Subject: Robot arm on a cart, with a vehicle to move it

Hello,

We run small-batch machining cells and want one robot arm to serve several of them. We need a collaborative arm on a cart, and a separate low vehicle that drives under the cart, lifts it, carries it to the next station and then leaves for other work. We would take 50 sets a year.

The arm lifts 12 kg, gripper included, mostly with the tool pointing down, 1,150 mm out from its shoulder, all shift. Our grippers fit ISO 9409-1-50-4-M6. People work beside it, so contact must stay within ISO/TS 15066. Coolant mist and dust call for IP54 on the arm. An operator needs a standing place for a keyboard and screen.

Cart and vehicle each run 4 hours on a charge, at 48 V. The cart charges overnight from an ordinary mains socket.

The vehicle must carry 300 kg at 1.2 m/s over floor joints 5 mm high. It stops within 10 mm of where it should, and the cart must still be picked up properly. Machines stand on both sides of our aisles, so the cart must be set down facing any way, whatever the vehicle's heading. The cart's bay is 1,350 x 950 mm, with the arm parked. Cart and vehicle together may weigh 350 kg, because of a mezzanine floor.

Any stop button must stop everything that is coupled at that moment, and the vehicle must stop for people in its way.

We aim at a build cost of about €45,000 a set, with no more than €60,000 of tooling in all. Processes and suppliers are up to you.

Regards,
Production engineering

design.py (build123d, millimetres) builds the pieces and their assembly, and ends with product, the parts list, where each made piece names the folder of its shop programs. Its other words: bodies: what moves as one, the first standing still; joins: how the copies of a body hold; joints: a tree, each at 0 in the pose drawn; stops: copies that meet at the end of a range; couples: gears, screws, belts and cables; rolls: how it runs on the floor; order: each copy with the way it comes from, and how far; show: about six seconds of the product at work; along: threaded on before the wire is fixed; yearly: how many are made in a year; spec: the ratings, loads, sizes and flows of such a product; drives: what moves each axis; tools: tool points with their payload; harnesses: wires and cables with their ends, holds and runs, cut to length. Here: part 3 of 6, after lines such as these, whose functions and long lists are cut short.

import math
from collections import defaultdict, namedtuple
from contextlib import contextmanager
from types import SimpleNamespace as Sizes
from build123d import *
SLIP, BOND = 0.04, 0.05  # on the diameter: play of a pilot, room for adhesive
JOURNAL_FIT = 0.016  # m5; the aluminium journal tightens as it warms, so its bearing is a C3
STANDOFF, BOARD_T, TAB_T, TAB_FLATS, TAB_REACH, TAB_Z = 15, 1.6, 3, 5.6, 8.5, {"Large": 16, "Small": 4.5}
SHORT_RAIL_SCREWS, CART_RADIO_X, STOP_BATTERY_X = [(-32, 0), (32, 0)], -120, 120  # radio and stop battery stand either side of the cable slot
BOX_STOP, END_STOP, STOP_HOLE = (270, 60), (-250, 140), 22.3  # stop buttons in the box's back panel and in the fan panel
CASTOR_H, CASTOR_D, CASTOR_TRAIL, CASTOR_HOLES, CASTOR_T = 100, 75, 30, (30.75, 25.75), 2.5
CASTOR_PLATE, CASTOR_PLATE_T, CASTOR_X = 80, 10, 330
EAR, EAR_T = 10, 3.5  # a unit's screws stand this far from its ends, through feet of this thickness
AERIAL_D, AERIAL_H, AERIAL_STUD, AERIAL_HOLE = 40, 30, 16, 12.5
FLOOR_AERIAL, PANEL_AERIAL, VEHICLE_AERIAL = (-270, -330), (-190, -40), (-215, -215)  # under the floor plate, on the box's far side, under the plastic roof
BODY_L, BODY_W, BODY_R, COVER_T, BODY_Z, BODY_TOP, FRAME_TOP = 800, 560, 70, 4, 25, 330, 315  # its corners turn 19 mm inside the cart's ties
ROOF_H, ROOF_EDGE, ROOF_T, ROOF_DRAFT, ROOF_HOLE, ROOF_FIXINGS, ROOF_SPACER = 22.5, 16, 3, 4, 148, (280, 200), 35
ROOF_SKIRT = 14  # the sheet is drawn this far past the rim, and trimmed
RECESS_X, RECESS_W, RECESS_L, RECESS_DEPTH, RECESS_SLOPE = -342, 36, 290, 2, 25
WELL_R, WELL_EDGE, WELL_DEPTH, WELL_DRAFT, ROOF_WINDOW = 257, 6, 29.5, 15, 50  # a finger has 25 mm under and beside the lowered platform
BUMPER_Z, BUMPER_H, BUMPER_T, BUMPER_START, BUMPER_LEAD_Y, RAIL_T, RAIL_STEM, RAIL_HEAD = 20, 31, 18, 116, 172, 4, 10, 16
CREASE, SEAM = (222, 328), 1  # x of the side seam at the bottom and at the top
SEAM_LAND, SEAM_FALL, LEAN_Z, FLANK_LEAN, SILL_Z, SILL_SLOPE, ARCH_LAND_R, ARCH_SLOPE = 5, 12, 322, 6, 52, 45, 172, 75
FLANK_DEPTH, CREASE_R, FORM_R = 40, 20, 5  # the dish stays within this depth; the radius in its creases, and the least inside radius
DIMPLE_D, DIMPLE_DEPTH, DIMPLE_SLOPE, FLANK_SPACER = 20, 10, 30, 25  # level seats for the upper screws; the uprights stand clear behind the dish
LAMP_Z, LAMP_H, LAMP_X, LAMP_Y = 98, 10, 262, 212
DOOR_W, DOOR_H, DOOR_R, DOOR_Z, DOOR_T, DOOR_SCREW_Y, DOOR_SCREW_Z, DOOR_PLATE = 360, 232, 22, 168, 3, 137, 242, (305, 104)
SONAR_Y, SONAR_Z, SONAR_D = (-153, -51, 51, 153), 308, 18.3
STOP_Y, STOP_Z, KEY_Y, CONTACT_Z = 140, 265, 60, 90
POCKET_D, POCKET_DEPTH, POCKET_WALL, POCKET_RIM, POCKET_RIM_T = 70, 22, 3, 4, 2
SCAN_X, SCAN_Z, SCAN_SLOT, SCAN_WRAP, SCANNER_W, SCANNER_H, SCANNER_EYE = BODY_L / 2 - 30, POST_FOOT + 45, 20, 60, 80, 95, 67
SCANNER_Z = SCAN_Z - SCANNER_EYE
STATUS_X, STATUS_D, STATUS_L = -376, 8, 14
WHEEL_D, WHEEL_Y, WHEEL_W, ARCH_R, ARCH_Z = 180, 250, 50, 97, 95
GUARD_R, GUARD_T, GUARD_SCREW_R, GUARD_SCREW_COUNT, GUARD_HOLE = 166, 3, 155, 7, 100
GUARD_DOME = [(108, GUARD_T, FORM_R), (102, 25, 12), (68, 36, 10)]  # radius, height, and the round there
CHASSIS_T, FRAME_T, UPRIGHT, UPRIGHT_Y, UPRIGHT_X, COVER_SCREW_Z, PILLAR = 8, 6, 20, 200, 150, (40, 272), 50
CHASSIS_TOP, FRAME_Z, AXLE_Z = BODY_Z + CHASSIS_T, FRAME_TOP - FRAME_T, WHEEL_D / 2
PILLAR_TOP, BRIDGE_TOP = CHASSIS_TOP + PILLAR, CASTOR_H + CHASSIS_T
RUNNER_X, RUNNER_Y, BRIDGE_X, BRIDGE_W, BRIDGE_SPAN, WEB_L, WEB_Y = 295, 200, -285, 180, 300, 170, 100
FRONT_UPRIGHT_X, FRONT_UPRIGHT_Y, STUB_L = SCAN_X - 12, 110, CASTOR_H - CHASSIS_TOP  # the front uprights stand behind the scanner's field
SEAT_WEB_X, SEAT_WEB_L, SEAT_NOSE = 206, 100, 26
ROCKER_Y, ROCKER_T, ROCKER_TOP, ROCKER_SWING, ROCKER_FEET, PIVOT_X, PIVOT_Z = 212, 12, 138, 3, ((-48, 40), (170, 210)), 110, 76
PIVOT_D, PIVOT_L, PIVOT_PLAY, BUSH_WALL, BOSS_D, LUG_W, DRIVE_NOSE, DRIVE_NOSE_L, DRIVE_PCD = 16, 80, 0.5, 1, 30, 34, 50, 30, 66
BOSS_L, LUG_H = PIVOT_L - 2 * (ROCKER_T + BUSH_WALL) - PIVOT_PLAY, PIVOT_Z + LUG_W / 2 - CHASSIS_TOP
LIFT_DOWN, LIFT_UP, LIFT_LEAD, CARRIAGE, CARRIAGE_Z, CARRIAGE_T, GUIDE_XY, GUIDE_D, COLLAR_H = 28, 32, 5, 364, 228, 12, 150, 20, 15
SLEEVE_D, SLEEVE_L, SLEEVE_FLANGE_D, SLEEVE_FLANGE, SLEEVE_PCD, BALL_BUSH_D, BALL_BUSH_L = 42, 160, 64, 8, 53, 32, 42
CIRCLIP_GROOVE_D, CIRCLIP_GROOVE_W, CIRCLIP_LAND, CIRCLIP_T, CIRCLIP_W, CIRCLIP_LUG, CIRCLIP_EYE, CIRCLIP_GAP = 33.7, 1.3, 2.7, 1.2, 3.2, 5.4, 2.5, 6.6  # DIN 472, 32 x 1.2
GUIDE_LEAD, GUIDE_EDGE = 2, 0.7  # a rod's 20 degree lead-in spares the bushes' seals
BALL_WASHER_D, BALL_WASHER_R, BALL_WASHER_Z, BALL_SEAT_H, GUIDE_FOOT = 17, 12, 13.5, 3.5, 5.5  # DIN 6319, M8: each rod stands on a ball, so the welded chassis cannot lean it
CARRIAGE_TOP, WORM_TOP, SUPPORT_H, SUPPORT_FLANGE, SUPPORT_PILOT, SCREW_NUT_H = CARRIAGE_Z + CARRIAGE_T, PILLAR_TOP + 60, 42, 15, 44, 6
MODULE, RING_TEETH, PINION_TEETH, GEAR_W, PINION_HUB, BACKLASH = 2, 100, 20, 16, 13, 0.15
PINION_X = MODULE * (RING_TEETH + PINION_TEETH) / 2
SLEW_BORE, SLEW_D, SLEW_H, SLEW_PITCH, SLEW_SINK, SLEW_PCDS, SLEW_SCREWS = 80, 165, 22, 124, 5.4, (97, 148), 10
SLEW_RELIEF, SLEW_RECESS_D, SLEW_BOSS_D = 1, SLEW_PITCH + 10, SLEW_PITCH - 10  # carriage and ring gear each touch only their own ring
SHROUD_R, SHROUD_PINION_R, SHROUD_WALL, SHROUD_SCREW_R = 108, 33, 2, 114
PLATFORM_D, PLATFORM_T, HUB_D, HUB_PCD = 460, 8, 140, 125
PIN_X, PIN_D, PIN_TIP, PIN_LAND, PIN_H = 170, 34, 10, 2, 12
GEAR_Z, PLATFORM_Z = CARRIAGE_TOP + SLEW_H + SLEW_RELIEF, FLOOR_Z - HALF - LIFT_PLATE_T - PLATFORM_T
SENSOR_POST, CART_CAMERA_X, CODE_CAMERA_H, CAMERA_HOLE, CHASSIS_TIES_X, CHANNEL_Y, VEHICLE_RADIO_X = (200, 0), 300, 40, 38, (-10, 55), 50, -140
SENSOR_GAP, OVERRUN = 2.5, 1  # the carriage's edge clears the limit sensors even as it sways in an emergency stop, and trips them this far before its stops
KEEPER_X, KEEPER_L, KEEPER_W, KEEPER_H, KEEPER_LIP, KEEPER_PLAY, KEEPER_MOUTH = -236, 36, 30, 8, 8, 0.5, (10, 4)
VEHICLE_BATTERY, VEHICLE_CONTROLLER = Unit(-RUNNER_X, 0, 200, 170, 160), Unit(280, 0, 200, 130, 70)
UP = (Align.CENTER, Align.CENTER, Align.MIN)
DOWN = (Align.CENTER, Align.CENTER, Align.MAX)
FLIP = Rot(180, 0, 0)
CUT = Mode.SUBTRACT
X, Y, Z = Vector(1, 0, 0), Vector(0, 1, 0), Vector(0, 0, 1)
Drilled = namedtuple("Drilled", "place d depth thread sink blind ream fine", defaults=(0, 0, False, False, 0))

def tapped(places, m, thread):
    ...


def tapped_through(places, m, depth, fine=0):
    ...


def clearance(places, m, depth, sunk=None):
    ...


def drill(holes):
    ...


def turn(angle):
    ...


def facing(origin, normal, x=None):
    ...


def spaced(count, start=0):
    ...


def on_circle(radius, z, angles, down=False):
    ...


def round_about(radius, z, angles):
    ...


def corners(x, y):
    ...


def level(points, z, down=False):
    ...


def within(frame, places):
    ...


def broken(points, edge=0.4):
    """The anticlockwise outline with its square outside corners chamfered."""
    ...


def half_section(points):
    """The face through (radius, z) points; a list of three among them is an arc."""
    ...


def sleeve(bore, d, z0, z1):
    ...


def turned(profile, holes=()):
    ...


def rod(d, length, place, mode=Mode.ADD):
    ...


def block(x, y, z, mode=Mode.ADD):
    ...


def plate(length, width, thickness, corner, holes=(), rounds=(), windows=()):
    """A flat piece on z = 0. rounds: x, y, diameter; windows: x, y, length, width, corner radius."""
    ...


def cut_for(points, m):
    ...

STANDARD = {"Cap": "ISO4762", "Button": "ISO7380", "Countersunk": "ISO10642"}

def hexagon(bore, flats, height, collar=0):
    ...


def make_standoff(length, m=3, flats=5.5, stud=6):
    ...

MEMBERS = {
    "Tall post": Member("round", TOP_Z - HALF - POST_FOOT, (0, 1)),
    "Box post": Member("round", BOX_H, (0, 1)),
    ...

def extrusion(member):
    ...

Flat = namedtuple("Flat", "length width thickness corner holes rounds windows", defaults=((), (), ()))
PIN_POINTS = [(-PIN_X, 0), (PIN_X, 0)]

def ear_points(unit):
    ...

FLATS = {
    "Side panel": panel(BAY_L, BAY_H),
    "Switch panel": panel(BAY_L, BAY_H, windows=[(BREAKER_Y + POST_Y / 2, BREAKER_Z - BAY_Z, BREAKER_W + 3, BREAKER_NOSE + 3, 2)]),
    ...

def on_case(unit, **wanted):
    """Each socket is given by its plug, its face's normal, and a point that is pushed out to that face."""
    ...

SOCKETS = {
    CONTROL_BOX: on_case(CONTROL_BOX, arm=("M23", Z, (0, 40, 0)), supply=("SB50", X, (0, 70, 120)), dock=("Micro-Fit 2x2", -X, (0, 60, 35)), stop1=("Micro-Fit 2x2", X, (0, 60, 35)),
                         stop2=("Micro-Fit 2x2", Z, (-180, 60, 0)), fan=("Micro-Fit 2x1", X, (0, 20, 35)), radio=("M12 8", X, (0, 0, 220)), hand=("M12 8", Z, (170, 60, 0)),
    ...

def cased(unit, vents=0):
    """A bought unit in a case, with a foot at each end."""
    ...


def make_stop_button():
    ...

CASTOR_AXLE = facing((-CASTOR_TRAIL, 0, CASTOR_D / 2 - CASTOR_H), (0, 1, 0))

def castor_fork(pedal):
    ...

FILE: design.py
def make_castor_fork():
    return castor_fork(pedal=True)


def make_vehicle_castor_fork():
    return castor_fork(pedal=False)


def make_tall_post():
    return extrusion(MEMBERS["Tall post"])


def make_box_post():
    return extrusion(MEMBERS["Box post"])


def make_top_side_rail():
    return extrusion(MEMBERS["Top side rail"])


def make_top_cross_rail():
    return extrusion(MEMBERS["Top cross rail"])


def make_short_post():
    return extrusion(MEMBERS["Short post"])


def make_floor_rail():
    return extrusion(MEMBERS["Floor rail"])


def make_deck_rail():
    return extrusion(MEMBERS["Deck rail"])


def make_cross_rail():
    return extrusion(MEMBERS["Cross rail"])


def make_arm_bearer():
    return extrusion(MEMBERS["Arm bearer"])


def make_divider():
    return extrusion(MEMBERS["Divider"])


def make_tie():
    return extrusion(MEMBERS["Tie"])


def make_side_panel():
    return plate(*FLATS["Side panel"])


def make_switch_panel():
    return plate(*FLATS["Switch panel"])


def make_box_side_panel():
    return plate(*FLATS["Box side panel"])


def make_slotted_panel():
    return plate(*FLATS["Slotted panel"])


def make_fan_panel():
    return plate(*FLATS["Fan panel"])


def make_holster_panel():
    return plate(*FLATS["Holster panel"])


def make_box_end_panel():
    return plate(*FLATS["Box end panel"])


def make_box_back_panel():
    return plate(*FLATS["Box back panel"])


def make_lid():
    return plate(*FLATS["Lid"])


def make_deck():
    return plate(*FLATS["Deck"])


def make_arm_plate():
    return plate(*FLATS["Arm plate"])


def make_floor_plate():
    return plate(*FLATS["Floor plate"])


def make_lift_plate():
    return plate(*FLATS["Lift plate"])


def make_castor_plate():
    return plate(*FLATS["Castor plate"])


# ================================================================ Vehicle
ENDS = [turn(0), turn(180)]
END_FACE = facing((BODY_L / 2, 0, 0), (1, 0, 0), (0, 1, 0))  # x across, y up, z outward
SIDE_FACE = facing((0, BODY_W / 2, 0), (0, 1, 0), (-1, 0, 0))
END_SCREWS = [(side * UPRIGHT_Y, z) for z in COVER_SCREW_Z for side in (-1, 1)]
SIDE_SCREWS = [(side * UPRIGHT_X, z) for z in COVER_SCREW_Z for side in (-1, 1)]
SIDE_SPACERS = {FLANK_SPACER: SIDE_SCREWS[:2], FLANK_SPACER - DIMPLE_DEPTH: SIDE_SCREWS[2:]}  # length: places
COVER_POSTS = [end * face * Pos(x, CHASSIS_TOP, -COVER_T - UPRIGHT / 2) * facing((0, 0, 0), (0, 1, 0), (0, 0, 1))
               for end in ENDS for face, points in ((END_FACE, END_SCREWS), (SIDE_FACE * Pos(0, 0, -FLANK_SPACER), SIDE_SCREWS)) for x, _ in points[:2]]
UPRIGHTS = level([(FRONT_UPRIGHT_X, side * FRONT_UPRIGHT_Y) for side in (-1, 1)], CHASSIS_TOP) + COVER_POSTS[2:]
UPRIGHT_L = FRAME_Z - CHASSIS_TOP
UPRIGHT_HOLES = tapped([Pos(0, 0, UPRIGHT_L)], 6, 12) + tapped([round_about(UPRIGHT / 2, z - CHASSIS_TOP, [0])[0] for z in COVER_SCREW_Z], 4, 10)
# The front cover is screwed to short posts under and over the scanner's field.
LOW_STUBS, HIGH_STUBS = COVER_POSTS[:2], [post * Pos(0, 0, UPRIGHT_L - STUB_L) for post in COVER_POSTS[:2]]
STUB_HOLES = tapped([Pos(0, 0, STUB_L)], 6, 12) + UPRIGHT_HOLES[1:2]
FRONT_SCREWS = END_SCREWS[:2] + [(y, z + UPRIGHT_L - STUB_L) for y, z in END_SCREWS[:2]]
SENSOR_SEATS = [round_about(UPRIGHT / 2, z - CHASSIS_TOP, [0])[0] for z in (CARRIAGE_Z - LIFT_DOWN + OVERRUN, CARRIAGE_TOP + LIFT_UP - OVERRUN)]
SENSOR_POST_L, SENSOR_HOLES = 260, tapped_through(SENSOR_SEATS, 8, UPRIGHT, fine=1)
SENSOR_REACH = SENSOR_POST[0] + (UPRIGHT - CARRIAGE) / 2 - SENSOR_GAP
DOOR_SCREWS = [(side * DOOR_SCREW_Y, DOOR_SCREW_Z) for side in (-1, 1)]
CONTACT_SCREWS = [(side * 70, CONTACT_Z) for side in (-1, 1)]
GUARD_SCREWS = [(p.position.X, SILL_Z + p.position.Y) for p in on_circle(GUARD_SCREW_R, 0, spaced(2 * GUARD_SCREW_COUNT + 2)[1:GUARD_SCREW_COUNT + 1])]
GUARD_HOLES = clearance(level(GUARD_SCREWS, GUARD_T), 4, GUARD_T)
FLANK_HOLES = clearance(level(SIDE_SCREWS[2:], -DIMPLE_DEPTH) + level(SIDE_SCREWS[:2] + GUARD_SCREWS, 0), 4, COVER_T)
BUMPER_LEAD = (BUMPER_LEAD_Y, COVER_SCREW_Z[0], 6)
FRONT_OPENINGS = ([(side * STOP_Y, STOP_Z, POCKET_D + 0.5) for side in (-1, 1)] + [(KEY_Y, STOP_Z, STOP_HOLE), (0, CONTACT_Z, 30), BUMPER_LEAD] + cut_for(FRONT_SCREWS + CONTACT_SCREWS, 4),
                  [(0, SCANNER_Z + SCANNER_H / 2, SCANNER_W + 4, SCANNER_H + 4, 3)])
REAR_OPENINGS = ([(y, SONAR_Z, SONAR_D) for y in SONAR_Y] + [BUMPER_LEAD] + cut_for(END_SCREWS, 4) + [(*p, 9.2) for p in DOOR_SCREWS], [(0, 188, 246, 172, 8), (0, 160, 330, 116, 8)])
RAIL_SCREWS = [END_FACE * Pos(*p, RAIL_T) for p in END_SCREWS[:2]] + [facing((UPRIGHT_X, side * (BODY_W / 2 + RAIL_T), COVER_SCREW_Z[0]), side * Y) for side in (-1, 1)]
GUIDES = corners(GUIDE_XY, GUIDE_XY)
WORM_SCREWS, SCANNER_SCREWS = corners(30, 30), [(SCAN_X + x, y) for x, y in corners(12, 50)]
CARRIAGE_CLAMPS = corners(70, 120)
CAMERA_EARS = [(-26, 0), (26, 0)]
FLOOR_CAMERA, CART_CAMERA = Pos(0, 0, CHASSIS_TOP), Pos(CART_CAMERA_X, 0, FRAME_Z) * FLIP
VEHICLE_RAIL = Pos(VEHICLE_RADIO_X, -CHANNEL_Y, CHASSIS_TOP) * turn(90)
SLEEVE_SCREWS, NUT_SCREWS, PINION_SCREWS = on_circle(SLEEVE_PCD / 2, 0, spaced(4, 45)), on_circle(25.5, 0, (0, 45, 135, 180, 225, 315)), on_circle(25, 0, spaced(4, 45))
SHROUD_SCREWS = on_circle(SHROUD_SCREW_R, 0, (60, 180, 300))
KEEPER_Y = VEHICLE_BATTERY.length / 2 + 2 * EAR + KEEPER_PLAY
KEEPER_HOLES = clearance(level([(-10, 12), (10, 12)], KEEPER_H), 5, KEEPER_H)
KEEPER_FACE = [(-KEEPER_L / 2, KEEPER_MOUTH[1]), (KEEPER_MOUTH[0] - KEEPER_L / 2, 0), (KEEPER_L / 2 - KEEPER_MOUTH[0], 0), (KEEPER_L / 2, KEEPER_MOUTH[1])]
KEEPERS = [Pos(KEEPER_X, 0, BRIDGE_TOP) * end * Pos(0, KEEPER_Y) for end in ENDS]
BATTERY_PLACE, CONTROLLER_PLACE = Pos(VEHICLE_BATTERY.x, 0, BRIDGE_TOP) * turn(90), Pos(VEHICLE_CONTROLLER.x, 0, CHASSIS_TOP) * turn(90)
BATTERY_SCREWS = within(BATTERY_PLACE, level(ear_points(VEHICLE_BATTERY)[2:], 0))
BATTERY_STOPS = within(BATTERY_PLACE, level([(side * 70, -VEHICLE_BATTERY.width / 2 - 3.1) for side in (-1, 1)], 0))
FRONT_CASTORS = level([(RUNNER_X, side * RUNNER_Y) for side in (-1, 1)], CASTOR_H)
SEAT_HOLES = tapped_through(level(corners(*CASTOR_HOLES), CHASSIS_T), 8, CHASSIS_T)
BRIDGE_HOLES = (tapped_through(BATTERY_SCREWS + [keeper * hole.place * Pos(0, 0, -KEEPER_H) for keeper in KEEPERS for hole in KEEPER_HOLES], 5, CHASSIS_T)
                + [Drilled(place, 6, CHASSIS_T, ream=True) for place in BATTERY_STOPS])
CHASSIS_HOLES = (tapped_through(within(FLOOR_CAMERA, level(CAMERA_EARS, 0)) + within(CONTROLLER_PLACE, level(ear_points(VEHICLE_CONTROLLER), 0))
                                + within(VEHICLE_RAIL, level(SHORT_RAIL_SCREWS, 0)), 5, CHASSIS_T) + tapped_through(level(SCANNER_SCREWS, CHASSIS_TOP), 6, CHASSIS_T)
                 + clearance(level(WORM_SCREWS, CHASSIS_TOP), 6, CHASSIS_T) + clearance(level(GUIDES, CHASSIS_TOP), 8, CHASSIS_T))
FRAME_HOLES = tapped_through(level(corners(*ROOF_FIXINGS) + [(CART_CAMERA_X + x, y) for x, y in CAMERA_EARS], FRAME_T), 5, FRAME_T)
INNER = (BODY_L - 2 * COVER_T, BODY_W - 2 * COVER_T)
CHASSIS_PLACE, BRIDGE_PLACE = Pos(0, 0, BODY_Z), Pos(BRIDGE_X, 0, CASTOR_H)


def holes_of(place, holes):
    """The vehicle's holes, as the piece at this place has them."""
    return [hole._replace(place=place.inverse() * hole.place) for hole in holes]

FLATS |= {
    "Chassis": Flat(*INNER, CHASSIS_T, BODY_R - COVER_T, holes_of(CHASSIS_PLACE, CHASSIS_HOLES), [(0, 0, CAMERA_HOLE)],
                    [(*p, 152, 248, 74) for p in corners(RUNNER_X, RUNNER_Y + 50)] + [(0, side * (WHEEL_Y + 28), 176, 60, 5) for side in (-1, 1)]),
    "Battery bridge": Flat(BRIDGE_W, BRIDGE_SPAN, CHASSIS_T, 30, holes_of(BRIDGE_PLACE, BRIDGE_HOLES)),
    "Bridge web": Flat(WEB_L, STUB_L, CHASSIS_T, 2),
    "Seat web": Flat(SEAT_WEB_L, STUB_L, CHASSIS_T, 2),
    "Castor pad": Flat(CASTOR_PLATE, CASTOR_PLATE, ROCKER_T, 6, tapped_through(level(corners(*CASTOR_HOLES), ROCKER_T), 8, ROCKER_T)),
    "Pivot lug": Flat(LUG_W, LUG_H, ROCKER_T, 3, [Drilled(Pos(0, (LUG_H - LUG_W) / 2, ROCKER_T), PIVOT_D, ROCKER_T, ream=True)]),
    "Top frame": Flat(*INNER, FRAME_T, BODY_R - COVER_T, FRAME_HOLES,
                      [(0, 0, 320), (CART_CAMERA_X, 0, CAMERA_HOLE), (*VEHICLE_AERIAL, AERIAL_HOLE)] + cut_for(GUIDES, 8) + cut_for([(p.position.X, p.position.Y) for p in UPRIGHTS + HIGH_STUBS], 6),
                      [(-315, 0, 230, 344, 20)] + [(0, side * 205, 230, 80, 20) for side in (-1, 1)] + [(275, side * 100, 120, 130, 20) for side in (-1, 1)]
                      + [(0, side * INNER[1] / 2, 2 * (CREASE[1] - SEAM_LAND), 8, 3) for side in (-1, 1)]),
    "Carriage": Flat(CARRIAGE, CARRIAGE, CARRIAGE_T, 20,
                     tapped_through([at * p for at in level(GUIDES, CARRIAGE_T) for p in SLEEVE_SCREWS] + on_circle(SLEW_PCDS[1] / 2, CARRIAGE_T, spaced(SLEW_SCREWS, 18)), 5, CARRIAGE_T)
                     + tapped_through([Pos(0, 0, CARRIAGE_T) * p for p in NUT_SCREWS], 6, CARRIAGE_T) + tapped_through([Pos(0, 0, CARRIAGE_T) * p for p in SHROUD_SCREWS], 5, CARRIAGE_T)
                     + clearance([Pos(PINION_X, 0, CARRIAGE_T) * p for p in PINION_SCREWS], 5, CARRIAGE_T)
                     + [Drilled(Pos(x, y, CARRIAGE_T), d, CARRIAGE_T, ream=True) for x, y, d in [(0, 0, 40), (PINION_X, 0, 36), *[(*p, SLEEVE_D) for p in GUIDES]]],
                     [(*p, 9) for p in CARRIAGE_CLAMPS] + [(*p, 13) for p in WORM_SCREWS]),
    "Door": Flat(DOOR_W, DOOR_H, DOOR_T, DOOR_R, (), cut_for([(x, z - DOOR_Z) for x, z in DOOR_SCREWS], 6)),
    "Door plate": Flat(*DOOR_PLATE, 2, 2),
    "Roof window": Flat(ROOF_WINDOW + 14, ROOF_WINDOW + 14, 2, 10),
}
PLATFORM_HOLES = clearance(on_circle(HUB_PCD / 2, PLATFORM_T, spaced(6)), 6, PLATFORM_T, 0.2) + tapped_through(level(PIN_POINTS, PLATFORM_T), 10, PLATFORM_T)
HUB_H = PLATFORM_Z - GEAR_Z - GEAR_W
HUB_PROFILE = broken([(34, -GEAR_W - 5), ((SLEW_BORE - SLIP) / 2, -GEAR_W - 5), ((SLEW_BORE - SLIP) / 2, 0), (HUB_D / 2, 0), (HUB_D / 2, HUB_H), (55, HUB_H), (55, 8), (34, 8)])
HUB_HOLES = clearance(on_circle(SLEW_PCDS[0] / 2, 0, spaced(SLEW_SCREWS), down=True), 5, 8) + tapped(on_circle(HUB_PCD / 2, HUB_H, spaced(6)), 6, 14)
RING_GEAR_HOLES = clearance(on_circle(SLEW_PCDS[0] / 2, GEAR_W, spaced(SLEW_SCREWS)), 5, GEAR_W + SLEW_RELIEF)
PINION_BORE, PINION_KEY, PINION_HUB_D = 14, 5, 32  # keyway: DIN 6885
PINION_HOLES = tapped_through(round_about(PINION_HUB_D / 2, -PINION_HUB / 2, [180]), 5, 10)
GUIDE_L = UPRIGHT_L - GUIDE_FOOT
GUIDE_PROFILE = [(0, 0), (GUIDE_D / 2 - GUIDE_EDGE, 0), (GUIDE_D / 2, GUIDE_LEAD), (GUIDE_D / 2, GUIDE_L - GUIDE_LEAD), (GUIDE_D / 2 - GUIDE_EDGE, GUIDE_L), (0, GUIDE_L)]
GUIDE_HOLES = tapped([FLIP, Pos(0, 0, GUIDE_L)], 8, 16)
SLEEVE_END, SLEEVE_R = SLEEVE_FLANGE - SLEEVE_L, (SLEEVE_D - SLIP) / 2
BALL_BUSH_DEPTH = CIRCLIP_LAND + CIRCLIP_GROOVE_W + BALL_BUSH_L
BALL_BUSH_Z = (SLEEVE_FLANGE - BALL_BUSH_DEPTH, SLEEVE_END + BALL_BUSH_DEPTH)  # their shoulders
BALL_BUSH_SEATS = [Pos(0, 0, BALL_BUSH_Z[0]), Pos(0, 0, BALL_BUSH_Z[1]) * FLIP]
CIRCLIP_SEATS = [seat * Pos(0, 0, BALL_BUSH_L) for seat in BALL_BUSH_SEATS]
SLEEVE_PROFILE = broken([(BALL_BUSH_D / 2, SLEEVE_END), (SLEEVE_R, SLEEVE_END), (SLEEVE_R, 0), (SLEEVE_FLANGE_D / 2, 0), (SLEEVE_FLANGE_D / 2, SLEEVE_FLANGE), (BALL_BUSH_D / 2, SLEEVE_FLANGE),
                         (BALL_BUSH_D / 2, BALL_BUSH_Z[0]), (12.5, BALL_BUSH_Z[0]), (12.5, BALL_BUSH_Z[1]), (BALL_BUSH_D / 2, BALL_BUSH_Z[1])])
SLEEVE_HOLES = clearance(within(Pos(0, 0, SLEEVE_FLANGE), SLEEVE_SCREWS), 5, SLEEVE_FLANGE)
ROCKER_HOLES = [Drilled(Pos(0, AXLE_Z, ROCKER_T), DRIVE_NOSE, ROCKER_T, ream=True)] + clearance(within(Pos(0, AXLE_Z), on_circle(DRIVE_PCD / 2, ROCKER_T, spaced(4, 45))), 6, ROCKER_T)
BOSS_HOLES = [Drilled(Pos(0, 0, BOSS_L / 2), PIVOT_D + 2 * BUSH_WALL, BOSS_L, ream=True)]
SOCKETS |= {
    VEHICLE_BATTERY: on_case(VEHICLE_BATTERY, out=("XT60", -X, (0, 30, 70))),
    VEHICLE_CONTROLLER: on_case(VEHICLE_CONTROLLER, left=("M17", Y, (85, 0, 45)), right=("M17", Y, (-85, 0, 45)), lift=("M17", Y, (CHANNEL_Y, 0, 20)), floor=("M12 8", Y, (-30, 0, 16)),
                                radio=("M12 8", Y, (-56, 0, 16)), turn=("M17", Z, (-55, 10, 0)), cart=("M12 8", Z, (0, 0, 0)), scanner=("M12 8", Z, (-25, -18, 0)),
                                battery=("XT60", Z, (-82, -40, 0)), charge=("XT60", Z, (80, -40, 0)), front=("Micro-Fit 2x11", Z, (10, 35, 0)), rear=("Micro-Fit 2x10", Z, (75, 20, 0))),
}


def square_bar(length, holes):
    with BuildPart() as bar:
        Box(UPRIGHT, UPRIGHT, length, align=UP)
        drill(holes)
    return bar.part


def make_battery_bridge():
    return plate(*FLATS["Battery bridge"])


def make_bridge_web():
    return plate(*FLATS["Bridge web"])


def make_seat_web():
    return plate(*FLATS["Seat web"])


def make_castor_seat():
    """It spans a front castor's well, from its web to a stub post."""
    rear, front, half = SEAT_WEB_X - RUNNER_X - 10, INNER[0] / 2 - RUNNER_X - 2, CASTOR_PLATE / 2
    flank = [(rear, -half), (half, -half), (front - UPRIGHT - 4, -SEAT_NOSE / 2), (front, -SEAT_NOSE / 2)]
    with BuildPart() as seat:
        with BuildSketch() as outline:
            Polygon(*flank, *[(x, -y) for x, y in flank[::-1]], align=None)
            fillet(outline.vertices(), 3)
        extrude(amount=CHASSIS_T)
        drill(SEAT_HOLES)
    return seat.part


def make_castor_pad():
    return plate(*FLATS["Castor pad"])


def make_pivot_lug():
    return plate(*FLATS["Pivot lug"])


def make_rocker():
    """x runs toward the vehicle's rear and y up. At each end of the swing one of its feet lies flat on the chassis."""
    pivot, pad = Vector(PIVOT_X, PIVOT_Z), CASTOR_H + ROCKER_T
    feet = [pivot + (Vector(x, CHASSIS_TOP) - pivot).rotate(Axis.Z, side * ROCKER_SWING) for side, foot in zip((-1, 1), ROCKER_FEET) for x in foot]
    near, far = RUNNER_X - CASTOR_PLATE / 2 - 8, RUNNER_X + CASTOR_PLATE / 2
    with BuildPart() as rocker:
        with BuildSketch() as outline:
            Polygon(*feet, (near, pad), (far, pad), (far, ROCKER_TOP), (feet[0].X, ROCKER_TOP), align=None)
            fillet(outline.vertices(), 6)
            with Locations((PIVOT_X, PIVOT_Z)):
                Circle(BOSS_D / 2 + 0.1, mode=CUT)
        extrude(amount=ROCKER_T)
        drill(ROCKER_HOLES)
    return rocker.part


def make_pivot_boss():
    return turned(sleeve(0, BOSS_D, -BOSS_L / 2, BOSS_L / 2), BOSS_HOLES)


def socketed(profile, flats, depth):
    """A turned piece with a hexagon socket in its top."""
    with BuildPart() as piece:
        revolve(half_section(profile), Axis.Z)
        with BuildSketch(Plane.XY.offset(profile[-1][1])):
            RegularPolygon(flats / 2, 6, major_radius=False)
        extrude(amount=-depth, mode=CUT)
    return piece.part


def make_pivot_screw():
    r = (PIVOT_D - SLIP) / 2
    return socketed([(0, -PIVOT_L - 18), (6, -PIVOT_L - 18), (6, -PIVOT_L), (r, -PIVOT_L), (r, 0), (12, 0), (12, 11), (0, 11)], 8, 6)


def girdle(outside, inside, z0, z1):
    """A wall round the vehicle, between these distances from the covers' outer face."""
    with BuildPart() as wall:
        with BuildSketch(Plane.XY.offset(z0)):
            for grown, mode in ((outside, Mode.ADD), (inside, CUT)):
                RectangleRounded(BODY_L + 2 * grown, BODY_W + 2 * grown, BODY_R + grown, mode=mode)
        extrude(amount=z1 - z0)
    return wall.part


def end_cover(rounds, windows):
    with BuildPart() as cover:
        add(girdle(0, -COVER_T, BODY_Z, BODY_TOP))
        with BuildSketch(Plane.XZ):
            Polygon((CREASE[0], BODY_Z), (BODY_L, BODY_Z), (BODY_L, BODY_TOP), (CREASE[1], BODY_TOP), align=None)
        extrude(amount=BODY_W, both=True, mode=Mode.INTERSECT)
        for y in ((LAMP_Y, BODY_W), (-BODY_W, -LAMP_Y)):
            block((LAMP_X, BODY_L), y, (LAMP_Z - LAMP_H / 2, LAMP_Z + LAMP_H / 2), CUT)
        with BuildSketch(Plane(END_FACE)):
            for x, z, d in rounds:
                with Locations((x, z)):
                    Circle(d / 2)
            for x, z, a, b, r in windows:
                with Locations((x, z)):
                    RectangleRounded(a, b, r)
        extrude(amount=-COVER_T, mode=CUT)
    return cover.part


def flank_outline():
    low, high = CREASE[0] - SEAM, CREASE[1] - SEAM
    with BuildSketch() as outline:
        Polygon((-low, BODY_Z), (low, BODY_Z), (high, BODY_TOP), (-high, BODY_TOP), align=None)
        with Locations((0, ARCH_Z)):
            Circle(ARCH_R, mode=CUT)
            Rectangle(2 * ARCH_R, ARCH_Z, align=(Align.CENTER, Align.MAX), mode=CUT)
    return outline.sketch


def facet(x, y, heading, slope):
    """The plane that falls from this point toward the heading."""
    return Plane(Pos(x, y) * turn(heading) * Rot(0, slope, 0))


def flank_dish(less):
    """The hollow of a flank, grown by so much."""
    slant = math.degrees(math.atan2(CREASE[1] - CREASE[0], BODY_TOP - BODY_Z))
    facets = [facet(side * (CREASE[0] - SEAM_LAND), BODY_Z, 90 + side * (90 - slant), SEAM_FALL) for side in (-1, 1)] + [facet(0, LEAN_Z, -90, FLANK_LEAN)]
    slope = math.radians(ARCH_SLOPE)
    foot, top = (ARCH_LAND_R - less / math.sin(slope) - z / math.tan(slope) for z in (-FLANK_DEPTH, FLANK_DEPTH))
    with BuildPart() as dish:
        block((-BODY_L, BODY_L), (0, 2 * BODY_TOP), (-2 * FLANK_DEPTH, FORM_R - less))
        for plane in facets:
            split(bisect_by=plane.offset(-less))
        fillet([e for e in dish.edges() if e.center().Y > 1 and e.center().Z < -less], CREASE_R + less)
        split(bisect_by=facet(0, SILL_Z, 90, SILL_SLOPE).offset(-less))
        with Locations((0, SILL_Z)):
            Cone(foot, top, 2 * FLANK_DEPTH, rotation=(0, 0, -90), mode=CUT)
        fillet([e for e in dish.edges() if e.center().Z < -less and (e.center().Y < AXLE_Z or e.geom_type != GeomType.LINE)], FORM_R + less)
    return dish.part


def dimple(less):
    slope = math.radians(DIMPLE_SLOPE)
    floor = DIMPLE_D / 2 + less * math.tan(slope / 2)
    with BuildPart() as hollow:
        with Locations((0, 0, -DIMPLE_DEPTH - less)):
            Cone(floor, floor + DIMPLE_DEPTH / math.tan(slope), DIMPLE_DEPTH, align=UP)
        fillet(hollow.edges().sort_by(Axis.Z)[0], FORM_R + less)
    return hollow.part


def flank(less):
    """All that lies so far and further behind a side cover's face. x runs along the vehicle, y up and z outward."""
    dish, seat = flank_dish(less), dimple(less)
    with BuildPart() as body:
        block((-BODY_L / 2, BODY_L / 2), (0, BODY_TOP + BODY_Z), (-FLANK_DEPTH, -less))
        add(dish, mode=CUT)
        fillet(body.faces().sort_by(Axis.Z)[-1].inner_wires()[0].edges(), FORM_R + COVER_T - less)
        with Locations(*SIDE_SCREWS[2:]):
            add(seat, mode=CUT)
        leaning = body.faces().filter_by(facet(0, LEAN_Z, -90, FLANK_LEAN))[0]
        fillet(leaning.inner_wires().edges(), FORM_R + COVER_T - less)
    return body.part


def make_side_cover():
    with BuildPart() as cover:
        add(flank(0))
        add(flank(COVER_T), mode=CUT)
        extrude(flank_outline(), FLANK_DEPTH, both=True, mode=Mode.INTERSECT)
        drill(FLANK_HOLES)
    return cover.part


def guard_outline():
    with BuildSketch() as outline:
        with Locations((0, SILL_Z)):
            Circle(GUARD_R)
            Rectangle(2 * GUARD_R, GUARD_R, align=(Align.CENTER, Align.MAX), mode=CUT)
            Rectangle(2 * (BUMPER_START - FORM_R), SILL_Z - BODY_Z, align=(Align.CENTER, Align.MAX))
        fillet(outline.vertices().filter_by_position(Axis.Y, SILL_Z - 1, SILL_Z + 1), FORM_R)
    return outline.sketch


def guard_body(less):
    """All that lies so far and further behind a wheel guard's face."""
    rim, crown = BODY_W / 2, GUARD_DOME[-1][1]
    with BuildPart() as body:
        with BuildSketch(Plane.XZ) as half:
            Polygon((-rim, -FLANK_DEPTH), (rim, -FLANK_DEPTH), (rim, GUARD_T), *[row[:2] for row in GUARD_DOME], (-rim, crown), align=None)
            for r, z, radius in GUARD_DOME:
                fillet(half.vertices().sort_by_distance((r, z))[0], radius)
            if less:
                offset(amount=-less)
            split(bisect_by=Plane.YZ)
        revolve(axis=Axis.Z)
    return Pos(0, AXLE_Z) * turn(-90) * body.part


def make_wheel_guard():
    with BuildPart() as guard:
        extrude(guard_outline(), FLANK_DEPTH)
        add(guard_body(0), mode=Mode.INTERSECT)
        add(guard_body(GUARD_T), mode=CUT)
        rod(GUARD_HOLE, FLANK_DEPTH, Pos(0, AXLE_Z), CUT)
        drill(GUARD_HOLES)
    return guard.part


def make_cover_spacer(length):
    return make_standoff(length, 4, 7, 8)


def bumper_rail(thickness):
    """A T section round the vehicle."""
    z = COVER_SCREW_Z[0]
    return [girdle(RAIL_T / 2, 0, z - RAIL_STEM / 2, z + RAIL_STEM / 2), girdle(thickness, RAIL_T / 2, z - RAIL_HEAD / 2, z + RAIL_HEAD / 2)]


def make_bumper_rail():
    with BuildPart() as rail:
        add(bumper_rail(RAIL_T))
        split(bisect_by=Plane.YZ.offset(BUMPER_START))
        drill(clearance(RAIL_SCREWS, 4, RAIL_T) + [Drilled(END_FACE * Pos(*BUMPER_LEAD[:2], RAIL_T), BUMPER_LEAD[2], RAIL_T)])
    return rail.part


def make_bumper():
    """It clips over the rail and hides its screws."""
    with BuildPart() as bumper:
        with BuildSketch(Plane.XY.offset(BUMPER_Z)):
            RectangleRounded(BODY_L + 2 * BUMPER_T, BODY_W + 2 * BUMPER_T, BODY_R + BUMPER_T)
        extrude(amount=BUMPER_H)
        fillet(bumper.edges().filter_by(Axis.Z, reverse=True), 12)
        add(plate(BODY_L, BODY_W, BODY_TOP, BODY_R), mode=CUT)
        add(bumper_rail(RAIL_T + 3), mode=CUT)
        split(bisect_by=Plane.YZ.offset(BUMPER_START))
    return bumper.part


def make_light_strip():
    with BuildPart() as strip:
        add(girdle(0.5, -COVER_T, -LAMP_H / 2, LAMP_H / 2))
        block((LAMP_X, BODY_L), (LAMP_Y, BODY_W), (-LAMP_H, LAMP_H), Mode.INTERSECT)
    return strip.part


def gear_outline(teeth):
    """Involute teeth of 20 degrees, with a tooth on +x."""
    pitch = MODULE * teeth / 2
    base, root, tip = pitch * math.cos(math.radians(20)), pitch - 1.25 * MODULE, pitch + MODULE
    involute = lambda r: math.tan(math.acos(base / r)) - math.acos(base / r)
    half = lambda r: (math.pi * MODULE / 2 - BACKLASH) / (2 * pitch) + involute(pitch) - involute(max(r, base))
    radii = [max(base, root) + (tip - max(base, root)) * k / 4 for k in range(5)]
    point = lambda r, tooth, side: Vector(r, 0).rotate(Axis.Z, 360 * tooth / teeth + side * math.degrees(half(r)))
    edges = []
    for k in range(teeth):
        for side in (-1, 1):
            edges.append(Edge.make_spline([point(r, k, side) for r in radii]))
            edges += [Edge.make_line(point(root, k, side), point(base, k, side))] if base > root else []
        edges += [Edge.make_line(point(tip, k, -1), point(tip, k, 1)), Edge.make_line(point(root, k, 1), point(root, k + 1, -1))]
    return Face(Wire.combine(edges, tol=1e-4)[0])


def make_ring_gear():
    with BuildPart() as gear:
        extrude(gear_outline(RING_TEETH), GEAR_W, dir=(0, 0, 1))
        Cylinder(SLEW_BOSS_D / 2, SLEW_RELIEF, align=DOWN)
        Hole(SLEW_BORE / 2)
        drill(RING_GEAR_HOLES)
    return gear.part


def make_pinion():
    with BuildPart() as pinion:
        extrude(gear_outline(PINION_TEETH), GEAR_W, dir=(0, 0, 1))
        Cylinder(PINION_HUB_D / 2, PINION_HUB, align=DOWN)
        Hole(PINION_BORE / 2)
        block((0, PINION_BORE / 2 + 2.3), (-PINION_KEY / 2, PINION_KEY / 2), (-PINION_HUB, GEAR_W), CUT)
        drill(PINION_HOLES)
    return pinion.part


def make_gear_shroud():
    inside = GEAR_Z + GEAR_W + 2 - CARRIAGE_TOP
    with BuildPart() as shroud:
        with BuildSketch(), Locations(*SHROUD_SCREWS):
            SlotCenterPoint((-4, 0), (0, 0), 14)
        extrude(amount=4)
        for less, height, mode in ((0, inside + SHROUD_WALL, Mode.ADD), (SHROUD_WALL, inside, CUT)):
            with BuildSketch():
                Circle(SHROUD_R - less)
                with Locations((PINION_X, 0)):
                    Circle(SHROUD_PINION_R - less)
            extrude(amount=height, mode=mode)
        Hole(HUB_D / 2 + 2)
        drill(clearance([place * FLIP for place in SHROUD_SCREWS], 5, 4))
    return shroud.part


def make_carriage():
    with BuildPart() as carriage:
        add(plate(*FLATS["Carriage"]))
        rod(SLEW_RECESS_D, SLEW_RELIEF, Pos(0, 0, CARRIAGE_T) * FLIP, CUT)
    return carriage.part


def make_battery_keeper():
    """The battery's foot slides in under its lip."""
    with BuildPart() as keeper:
        block((-KEEPER_L / 2, KEEPER_L / 2), (-KEEPER_LIP, KEEPER_W - KEEPER_LIP), (0, KEEPER_H))
        with BuildSketch():
            Polygon((-KEEPER_L / 2, -KEEPER_LIP), (KEEPER_L / 2, -KEEPER_LIP), *KEEPER_FACE[::-1], align=None)
        extrude(amount=EAR_T + KEEPER_PLAY, mode=CUT)
        drill(KEEPER_HOLES)
    return keeper.part


def keyed(profile, radius, width, z, holes=(), mode=Mode.ADD):
    """A turned piece with its DIN 6885 key, or with the keyway for it, toward +x."""
    with BuildPart() as piece:
        add(turned(profile, holes))
        block((radius - 2, radius + 0.4 * width + 0.3 * (mode is CUT)), (-width / 2, width / 2), z, mode)
    return piece.part


def gear_motor_case(d, length, nose, nose_l, shaft, holes):
    r = d / 2
    return turned([(0, -length), (r - 6, -length), (r - 3, 3 - length), (r - 3, -55), (r, -55), (r, 0), ((nose - SLIP) / 2, 0), ((nose - SLIP) / 2, nose_l - 1),
                   (nose / 2 - 1, nose_l), (shaft / 2 + 0.05, nose_l), (shaft / 2 + 0.05, -40), (0, -40)], holes)


WHEEL_AT = WHEEL_Y - ROCKER_Y
DRIVE_THREADS = tapped_through(on_circle(DRIVE_PCD / 2, 0, spaced(4, 45)), 6, 14)
AXLE_THREAD = tapped_through([Pos(0, 0, WHEEL_AT + 39.5)], 8, 20)
TURN_THREADS = tapped_through(PINION_SCREWS, 5, 12)
WORM_THREADS = tapped_through(level(WORM_SCREWS, PILLAR_TOP, down=True) + level(WORM_SCREWS, WORM_TOP), 6, 14)
SLEW_THREADS = tapped_through(on_circle(SLEW_PCDS[0] / 2, SLEW_H, spaced(SLEW_SCREWS)), 5, SLEW_H)
BALL_SCREW_Z = WORM_TOP + SUPPORT_H
COLLAR_SCREW = facing((15, 5, COLLAR_H / 2), (0, 1, 0))
COLLAR_THREAD = tapped_through([COLLAR_SCREW * Pos(0, 0, -5.8)], 6, 16)


def make_stop_collar():
    with BuildPart() as collar:
        revolve(half_section(sleeve(GUIDE_D, 40, 0, COLLAR_H)), Axis.Z)
        block((0, 21), (-0.8, 0.8), (0, COLLAR_H), CUT)
        rod(10.5, 15, COLLAR_SCREW, CUT)
        drill(clearance([COLLAR_SCREW], 6, 5) + COLLAR_THREAD)
    return collar.part


def make_lift_motor():
    with BuildPart() as motor:
        block((-40, 40), (-40, 58), (PILLAR_TOP, WORM_TOP))
        fillet(motor.edges().filter_by(Axis.Z), 5)
        rod(56, 155, facing((-35, 28, PILLAR_TOP + 31), (-1, 0, 0)))
        rod(25.1, 60, Pos(0, 0, PILLAR_TOP + 4), CUT)
        rod(SUPPORT_PILOT, SCREW_NUT_H + 2, Pos(0, 0, WORM_TOP) * FLIP, CUT)
        drill(WORM_THREADS)
    return motor.part


def make_screw_support():
    with BuildPart() as support:
        add(plate(76, 76, SUPPORT_FLANGE, 6, clearance(level(WORM_SCREWS, SUPPORT_FLANGE), 6, SUPPORT_FLANGE)))
        revolve(half_section(broken(sleeve(36, SUPPORT_PILOT - SLIP, -4, 1))), Axis.Z)
        rod(56, SUPPORT_H - 1, Location())
        Hole(15.05)
    return support.part


def make_scanner():
    with BuildPart() as scanner:
        add(Pos(SCAN_X, 0) * plate(42, 116, EAR_T, 6))
        add(Pos(SCAN_X, 0) * plate(70, SCANNER_W, SCANNER_EYE - 18, 10))
        with Locations((SCAN_X, 0, SCANNER_EYE)):
            Cone(27, 33, 36)
        rod(70, SCANNER_H - SCANNER_EYE - 18, Pos(SCAN_X, 0, SCANNER_EYE + 18))
        drill(clearance(level(SCANNER_SCREWS, EAR_T), 6, EAR_T))
    return scanner.part


def make_scanner_pillar():
    return make_standoff(SCANNER_Z - CHASSIS_TOP, 6, 10, CHASSIS_T)


def make_stop_pocket():
    """Its rim takes the blow on the button to the cover's outer face; the mushroom stands 6 mm out of it."""
    r, floor = POCKET_D / 2, -POCKET_DEPTH - POCKET_WALL
    return turned([(STOP_HOLE / 2, floor), (r - 2, floor), (r, floor + 2), (r, 0), (r + POCKET_RIM, 0), (r + POCKET_RIM, POCKET_RIM_T), (r - POCKET_WALL, POCKET_RIM_T),
                   (r - POCKET_WALL, 2 - POCKET_DEPTH), (r - POCKET_WALL - 2, -POCKET_DEPTH), (STOP_HOLE / 2, -POCKET_DEPTH)])


def make_key_switch():
    with BuildPart() as switch:
        revolve(half_section([(0, -24), (11, -24), (11, 0), (15, 0), (14, 3), (0, 3)]), Axis.Z)
        block((-1, 1), (-4, 4), (-8, 3), CUT)
    return switch.part


def make_status_lamp():
    r = STATUS_D / 2
    return turned([(0, -STATUS_L), (r - 0.1, -STATUS_L), (r - 0.1, 0), (r + 1.5, 0), (r + 0.5, 1.2), (0, 1.5)])


def make_code_camera():
    with BuildPart() as camera:
        add(plate(66, 40, EAR_T, 4, rounds=cut_for(CAMERA_EARS, 5)))
        Box(36, 40, CODE_CAMERA_H, align=UP)
        rod(24, 4, Location(), CUT)
    return camera.part


def make_charging_contacts():
    with BuildPart() as contacts:
        add(plate(160, 60, 8, 6, rounds=cut_for([(x, 0) for x, _ in CONTACT_SCREWS], 4)))
        with Locations((0, 0, 8)), GridLocations(1, 28, 1, 2):
            Box(110, 18, 4)
        rod(28, 10, FLIP)
    return contacts.part


def make_roof_spacer():
    return make_standoff(ROOF_SPACER, 5, 10, 7)


def make_pillar():
    return make_standoff(PILLAR, 6, 10, CHASSIS_T)


def roof_body(less, below=0):
    lean = math.tan(math.radians(ROOF_DRAFT))
    with BuildPart() as dome:
        with BuildSketch(Plane.XY.offset(-below)):
            shrink = less - lean * below
            RectangleRounded(BODY_L - 2 * shrink, BODY_W - 2 * shrink, BODY_R - shrink)
        extrude(amount=ROOF_H - less + below, taper=ROOF_DRAFT)
        fillet(dome.edges().group_by(Axis.Z)[-1], ROOF_EDGE - less)
        with BuildSketch(Plane.XY.offset(ROOF_H - less)), Locations((RECESS_X, 0)):
            grown = less * math.tan(math.radians(RECESS_SLOPE / 2))
            RectangleRounded(RECESS_W + 2 * grown, RECESS_L + 2 * grown, 10 + grown)
        extrude(amount=-RECESS_DEPTH, taper=90 - RECESS_SLOPE, mode=CUT)
    return dome.part


def roof_well(less):
    """The middle of the roof, with the hollow under the platform."""
    r, top, rim = WELL_R + less * math.tan(math.radians(45 - WELL_DRAFT / 2)), ROOF_H - less, WELL_R + WELL_EDGE
    floor = r - WELL_DEPTH * math.tan(math.radians(WELL_DRAFT))
    with BuildPart() as well:
        with BuildSketch(Plane.XZ) as half:
            Polygon((0, -ROOF_SKIRT), (rim, -ROOF_SKIRT), (rim, top), (r, top), (floor, top - WELL_DEPTH), (0, top - WELL_DEPTH), align=None)
            fillet(half.vertices().sort_by_distance((floor, top - WELL_DEPTH))[0], WELL_EDGE + less)
            fillet(half.vertices().sort_by_distance((r, top))[0], WELL_EDGE - less)
        revolve(axis=Axis.Z)
    return well.part


ROOF_HOLES = clearance(level(corners(*ROOF_FIXINGS), ROOF_H), 6, ROOF_T)


def make_roof():
    with BuildPart() as roof:
        add(roof_body(0))
        add(roof_body(ROOF_T), mode=CUT)
        Hole(WELL_R + WELL_EDGE)
        add(roof_well(0) - roof_well(ROOF_T))
        Hole(ROOF_HOLE / 2)
        drill(ROOF_HOLES + [Drilled(Pos(x, 0, ROOF_H), d, ROOF_T) for x, d in ((CART_CAMERA_X, ROOF_WINDOW), (STATUS_X, STATUS_D))])
    return roof.part


def make_roof_window():
    return plate(*FLATS["Roof window"])


def make_slewing_outer_ring():
    places = on_circle(SLEW_PCDS[1] / 2, SLEW_H, spaced(SLEW_SCREWS, 18))
    return turned(broken(sleeve(SLEW_PITCH + 0.1, SLEW_D, 0, SLEW_H)), clearance(places, 5, SLEW_H) + [Drilled(place, 9.5, SLEW_SINK) for place in places])


def make_drive_wheel():
    r = WHEEL_D / 2
    profile = [(10, 0), (22, 0), (24, 12), (r - 24, 12), (r - 20, 0), (r - 4, 0), (r, 4), (r, WHEEL_W - 4), (r - 4, WHEEL_W), (r - 20, WHEEL_W), (r - 24, 30), (24, 30), (22, 40), (10, 40)]
    return keyed(profile, 10, 6, (0, 40), mode=CUT)


def make_drive_shaft():
    profile = [(0, -39.9), (14, -39.9), (14, WHEEL_AT), (9.99, WHEEL_AT), (9.99, WHEEL_AT + 39.5), (0, WHEEL_AT + 39.5)]
    return keyed(profile, 10, 6, (WHEEL_AT + 4, WHEEL_AT + 36), AXLE_THREAD)


def make_turn_shaft():
    seat = CARRIAGE_T + SLEW_H - PINION_HUB
    end = seat + PINION_HUB + GEAR_W
    return keyed([(0, -39.9), (10, -39.9), (10, seat), (6.99, seat), (6.99, end), (0, end)], PINION_BORE / 2, PINION_KEY, (seat + 2, end - 2))


def make_ball_screw():
    low, thread, top, journal = PILLAR_TOP + 12, WORM_TOP - SCREW_NUT_H - 1, CARRIAGE_Z + 46 + LIFT_UP, (20 + JOURNAL_FIT) / 2
    profile = [(0, low), (6.5, low), (6.99, low + 0.5), (6.99, thread), (10, thread), (10, WORM_TOP + 2), (journal, WORM_TOP + 3), (journal, BALL_SCREW_Z), (12.5, BALL_SCREW_Z), (12.5, top), (0, top)]
    return keyed(profile, 7, 5, (low + 3, low + 35))


def make_screw_lock_nut():
    with BuildPart() as nut:
        revolve(half_section([(10, 0), (13, 0), (16, 1.5), (16, SCREW_NUT_H), (10, SCREW_NUT_H)]), Axis.Z)
        with PolarLocations(16, 4):
            Box(4, 4, SCREW_NUT_H, align=UP, mode=CUT)
    return nut.part


def make_front_cover():
    centre = Vector(BODY_L / 2 - BODY_R, BODY_W / 2 - BODY_R)
    half = [Vector(BODY_L, BODY_W), centre + Vector(2 * BODY_R, 0).rotate(Axis.Z, SCAN_WRAP), centre]
    with BuildPart() as cover:
        add(end_cover(*FRONT_OPENINGS))
        with BuildSketch(Plane.XY.offset(SCAN_Z)):
            Polygon(*half, *[Vector(p.X, -p.Y) for p in half[::-1]], align=None)
        extrude(amount=SCAN_SLOT / 2, both=True, mode=CUT)
    return cover.part


def make_rear_cover():
    return end_cover(*REAR_OPENINGS)


def make_upright():
    return square_bar(UPRIGHT_L, UPRIGHT_HOLES)


def make_stub_post():
    return square_bar(STUB_L, STUB_HOLES)

def make_sensor_post():
    return square_bar(SENSOR_POST_L, SENSOR_HOLES)


def make_platform():
    return turned(sleeve(0, PLATFORM_D, 0, PLATFORM_T), PLATFORM_HOLES)


def make_platform_hub():
    return turned(HUB_PROFILE, HUB_HOLES)


def make_locating_pin():
    return socketed([(0, -PLATFORM_T), (5, -PLATFORM_T), (5, 0), (PIN_D / 2, 0), (PIN_D / 2, PIN_LAND), (PIN_TIP / 2, PIN_H), (0, PIN_H)], 6, 8)


def make_guide_rod():
    return turned(GUIDE_PROFILE, GUIDE_HOLES)


def ball_joint_half(bore, height, mode):
    with BuildPart() as half:
        revolve(half_section(sleeve(bore, BALL_WASHER_D, 0, height)), Axis.Z)
        with Locations((0, 0, BALL_WASHER_Z)):
            Sphere(BALL_WASHER_R, mode=mode)
    return half.part


def make_spherical_seat():
    return ball_joint_half(9.6, BALL_SEAT_H, CUT)


def make_spherical_washer():
    return ball_joint_half(8.4, GUIDE_FOOT, Mode.INTERSECT)


def make_guide_sleeve():
    with BuildPart() as holder:
        revolve(half_section(SLEEVE_PROFILE), Axis.Z)
        for seat in CIRCLIP_SEATS:
            rod(CIRCLIP_GROOVE_D, CIRCLIP_GROOVE_W, seat, CUT)
        drill(SLEEVE_HOLES)
    return holder.part


def make_pivot_bush():
    r = PIVOT_D / 2
    return turned([(r, -16), (r + BUSH_WALL + 0.025, -16), (r + BUSH_WALL + 0.025, 0), (12, 0), (12, BUSH_WALL), (r, BUSH_WALL)])


def make_wheel_washer():
    return turned(sleeve(8.4, 30, 0, 3))


def make_drive_motor():
    return gear_motor_case(80, 150, DRIVE_NOSE, DRIVE_NOSE_L, 28, DRIVE_THREADS)


def make_turn_motor():
    return gear_motor_case(60, 150, 36, 10, 20, TURN_THREADS)


def make_lift_motor_output():
    return keyed(sleeve(14, 25, PILLAR_TOP + 4.1, WORM_TOP - SCREW_NUT_H - 2.5), 7, 5, (PILLAR_TOP, WORM_TOP), mode=CUT)


def make_screw_support_sleeve():
    return turned(sleeve(20, 30, 0, SUPPORT_H))


def make_ball_nut():
    return turned([(12.55, -10), (31, -10), (31, 0), (19.98, 0), (19.98, 41), (12.55, 41)], clearance(NUT_SCREWS, 6, 10))


def make_linear_bush():
    return turned(broken(sleeve(GUIDE_D + SLIP, BALL_BUSH_D - SLIP, 0, BALL_BUSH_L)))


def make_bore_circlip():
    """As fitted. It thins toward its lugs."""
    r, across = CIRCLIP_GROOVE_D / 2, CIRCLIP_GAP / 2 + CIRCLIP_EYE
    eyes = [(side * across, -math.sqrt((r - CIRCLIP_LUG / 2) ** 2 - across ** 2)) for side in (-1, 1)]
    with BuildPart() as clip:
        with BuildSketch():
            Circle(r + CIRCLIP_W)
            with Locations((0, -0.2 * CIRCLIP_W)):
                Circle(r - 0.8 * CIRCLIP_W, mode=CUT)
            with Locations(*eyes):
                Circle(CIRCLIP_LUG - CIRCLIP_EYE)
                Circle(CIRCLIP_EYE / 2, mode=CUT)
            Circle(r, mode=Mode.INTERSECT)
            Rectangle(CIRCLIP_GAP, 2 * r, align=(Align.CENTER, Align.MAX), mode=CUT)
        extrude(amount=CIRCLIP_T)
    return clip.part


def make_slewing_inner_ring():
    return turned(broken(sleeve(SLEW_BORE, SLEW_PITCH, 0, SLEW_H)), SLEW_THREADS)


def make_set_screw():
    return turned(sleeve(0, 5, -8, 0))


def make_limit_sensor():
    return turned(sleeve(0, 8, -SENSOR_REACH, 10))


def make_sensor_nut():
    return hexagon(8, 13, 4)


def make_vehicle_battery():
    return cased(VEHICLE_BATTERY)


def make_vehicle_controller():
    return cased(VEHICLE_CONTROLLER)


def make_sonar():
    return turned([(0, -18), (9, -18), (9, 0), (11.5, 0), (10.5, 1.5), (0, 1.5)])


def make_sonar_nut():
    return turned(sleeve(18, 24, 0, 4))


def make_hand_control_button():
    return make_stop_button()


def make_panel_nut():
    return turned(sleeve(22, 29, 0, 6))


def make_door_insert():
    return turned([(3, -COVER_T), (4.5, -COVER_T), (4.5, 0), (6.5, 0), (6.5, 4), (3, 4)])


def make_thumb_screw():
    return turned([(0, -12), (3, -12), (3, 0), (12, 0), (12, 4.5), (11.5, 5), (0, 5)])


def make_chassis():
    return plate(*FLATS["Chassis"])


def make_top_frame():
    return plate(*FLATS["Top frame"])


def make_door():
    """Round at the top, square where it meets the bumper."""
    with BuildPart() as door:
        add(plate(*FLATS["Door"]))
        block((-DOOR_W / 2, DOOR_W / 2), (-DOOR_H / 2, DOOR_R - DOOR_H / 2), (0, DOOR_T))
    return door.part


def make_door_plate():
    return plate(*FLATS["Door plate"])


# ================================================================ Putting it together, in order
PLACES, BODIES, TIES = defaultdict(list), defaultdict(list, vehicle=[]), defaultdict(dict)
ORDER, JOINS, JOINTS, COUPLES, DRIVES, STOPS, WHEELS, SCREWS = [], [], [], [], [], [], [], {}
benches = [ORDER]


def xyz(vector):
    return [round(v, 5) for v in vector]


def at(place, x=0, y=0, z=0):
    return xyz((place * Pos(x, y, z)).position)


def way(place, x=0, y=0, z=1):
    return (place * Pos(x, y, z)).position - place.position


def copy(name, place, body):
    PLACES[name].append(place)
    BODIES[body].append(f"{name}-{len(PLACES[name])}")
    return BODIES[body][-1]


def step(copies, direction, travel, **more):
    benches[-1].append({"put": list(copies), **({"from": xyz(direction.normalized()), "travel": travel, **more} if any("put" in s for s in benches[-1]) else {})})
    return copies


def put(name, place, body, travel=60, direction=None, join=None, **more):
    """One copy, which comes along its own z unless a direction is given."""
    made = step([copy(name, place, body)], direction or way(place), travel, **more)[0]
    if join:
        JOINS.append([made, *join])
    return made


def put_all(name, places, body, travel=60, direction=None, join=None):
    sets = defaultdict(list)
    made = [copy(name, place, body) for place in places]
    for one, place in zip(made, places):
        sets[tuple(xyz(direction or way(place)))].append(one)
    for along, copies in sets.items():
        step(copies, Vector(along), travel)
    JOINS.extend([one, *join] for one in made if join)
    return made


def stretch_on(name, place, body):
    made = copy(name, place, body)
    benches[-1].append({"put": [made], "in_place": "opened"})
    return made


def screws(kind, m, length, places, body, lifted=0, travel=0):
    name = f"{kind} screw M{m}x{length}"
    SCREWS[name] = f"{STANDARD[kind]} M{m}x{length}"
    return put_all(name, [place * Pos(0, 0, lifted) for place in places], body, travel or length + 2)


@contextmanager
def aside(name, direction=None, travel=0):
    """What is put meanwhile is built as a group; with a direction, the group then goes in."""
    benches.append([])
    yield
    ORDER.append({"group": name, "steps": benches.pop()})
    if direction:
        step(["@" + name], direction, travel)


def joint(name, kind, on, moves, place, **more):
    JOINTS.append({"name": name, "type": kind, "on": on, "moves": moves, "at": at(place), "axis": xyz(way(place)), **more})


def fit_castor(name, place, swivel, body):
    label = f"{name.lower()} {len(PLACES[name + ' top']) + 1}"
    axle = place * turn(swivel) * CASTOR_AXLE
    parts = step([copy(f"{name} top", place, body), copy(f"{name} fork", place * turn(swivel), f"{label} fork"), copy(f"{name} wheel", axle, f"{label} wheel")], -Z, 120)
    screws("Button", 8, 12, within(place, level(corners(*CASTOR_HOLES), -CASTOR_T, down=True)), body, travel=CASTOR_H + 20)
    joint(f"{label} swivel", "hinge", body, f"{label} fork", place * Pos(0, 0, -11))
    joint(f"{label} wheel", "hinge", f"{label} fork", f"{label} wheel", axle)
    return [f"{label} wheel", parts[2]]


def tie_mount(wires, place, on, body, travel=60):
    """The wires pass over it along its y."""
    mount = put("Tie mount", place, body, travel, join=(on, "glue"))
    TIES[wires][f"t{len(TIES[wires])}"] = {"tie": mount, "at": at(place, z=9), "along": xyz(way(place, 0, 1, 0))}


def tie_tab(place, post, body):
    """The wires pass over it along its y."""
    tab = put("Tie tab", place, body, 50, join=(post, "glue"))
    return {"tie": tab, "at": at(place, TAB_REACH, 0, TAB_T + 2.5), "along": xyz(way(place, 0, 1, 0))}


def fit_unit(name, unit, place, body, travel=300, direction=None):
    put(name, place, body, travel, direction)
    screws("Cap", 5, 10, within(place, level(ear_points(unit), EAR_T)), body)


def fit_aerial(place, thickness, body):
    put("Aerial", place, body)
    put("Thin nut M12", place * Pos(0, 0, -thickness) * FLIP, body, 20)


# ---------------------------------------------------------------- The vehicle
FRONT, REAR = (end * END_FACE for end in ENDS)
UPRIGHT_TIES = [("battery", 7, 285), ("battery", 8, 285), ("front", 1, 235), ("front", 2, 235), ("front", 2, 165),
                ("trunk", 3, 285), ("trunk", 4, 285), ("rear", 5, 280), ("rear", 6, 280)]  # wires, upright, height
TRUNK_PLUGS = (-245, 228, FRAME_Z - 3.8)
LAMPS = [end * Pos(0, 0, LAMP_Z) * flip for end in ENDS for flip in (Location(), FLIP)]


def pivot_place(side):
    """The middle of a rocker's pivot, z outward."""
    return facing((-PIVOT_X, side * (ROCKER_Y + ROCKER_T / 2), PIVOT_Z), side * Y, X)


def on_edge(x, y, z, thickness):
    """A flat piece that stands along the vehicle, with its middle plane at y."""
    return facing((x, y + thickness / 2, z), -Y, X)
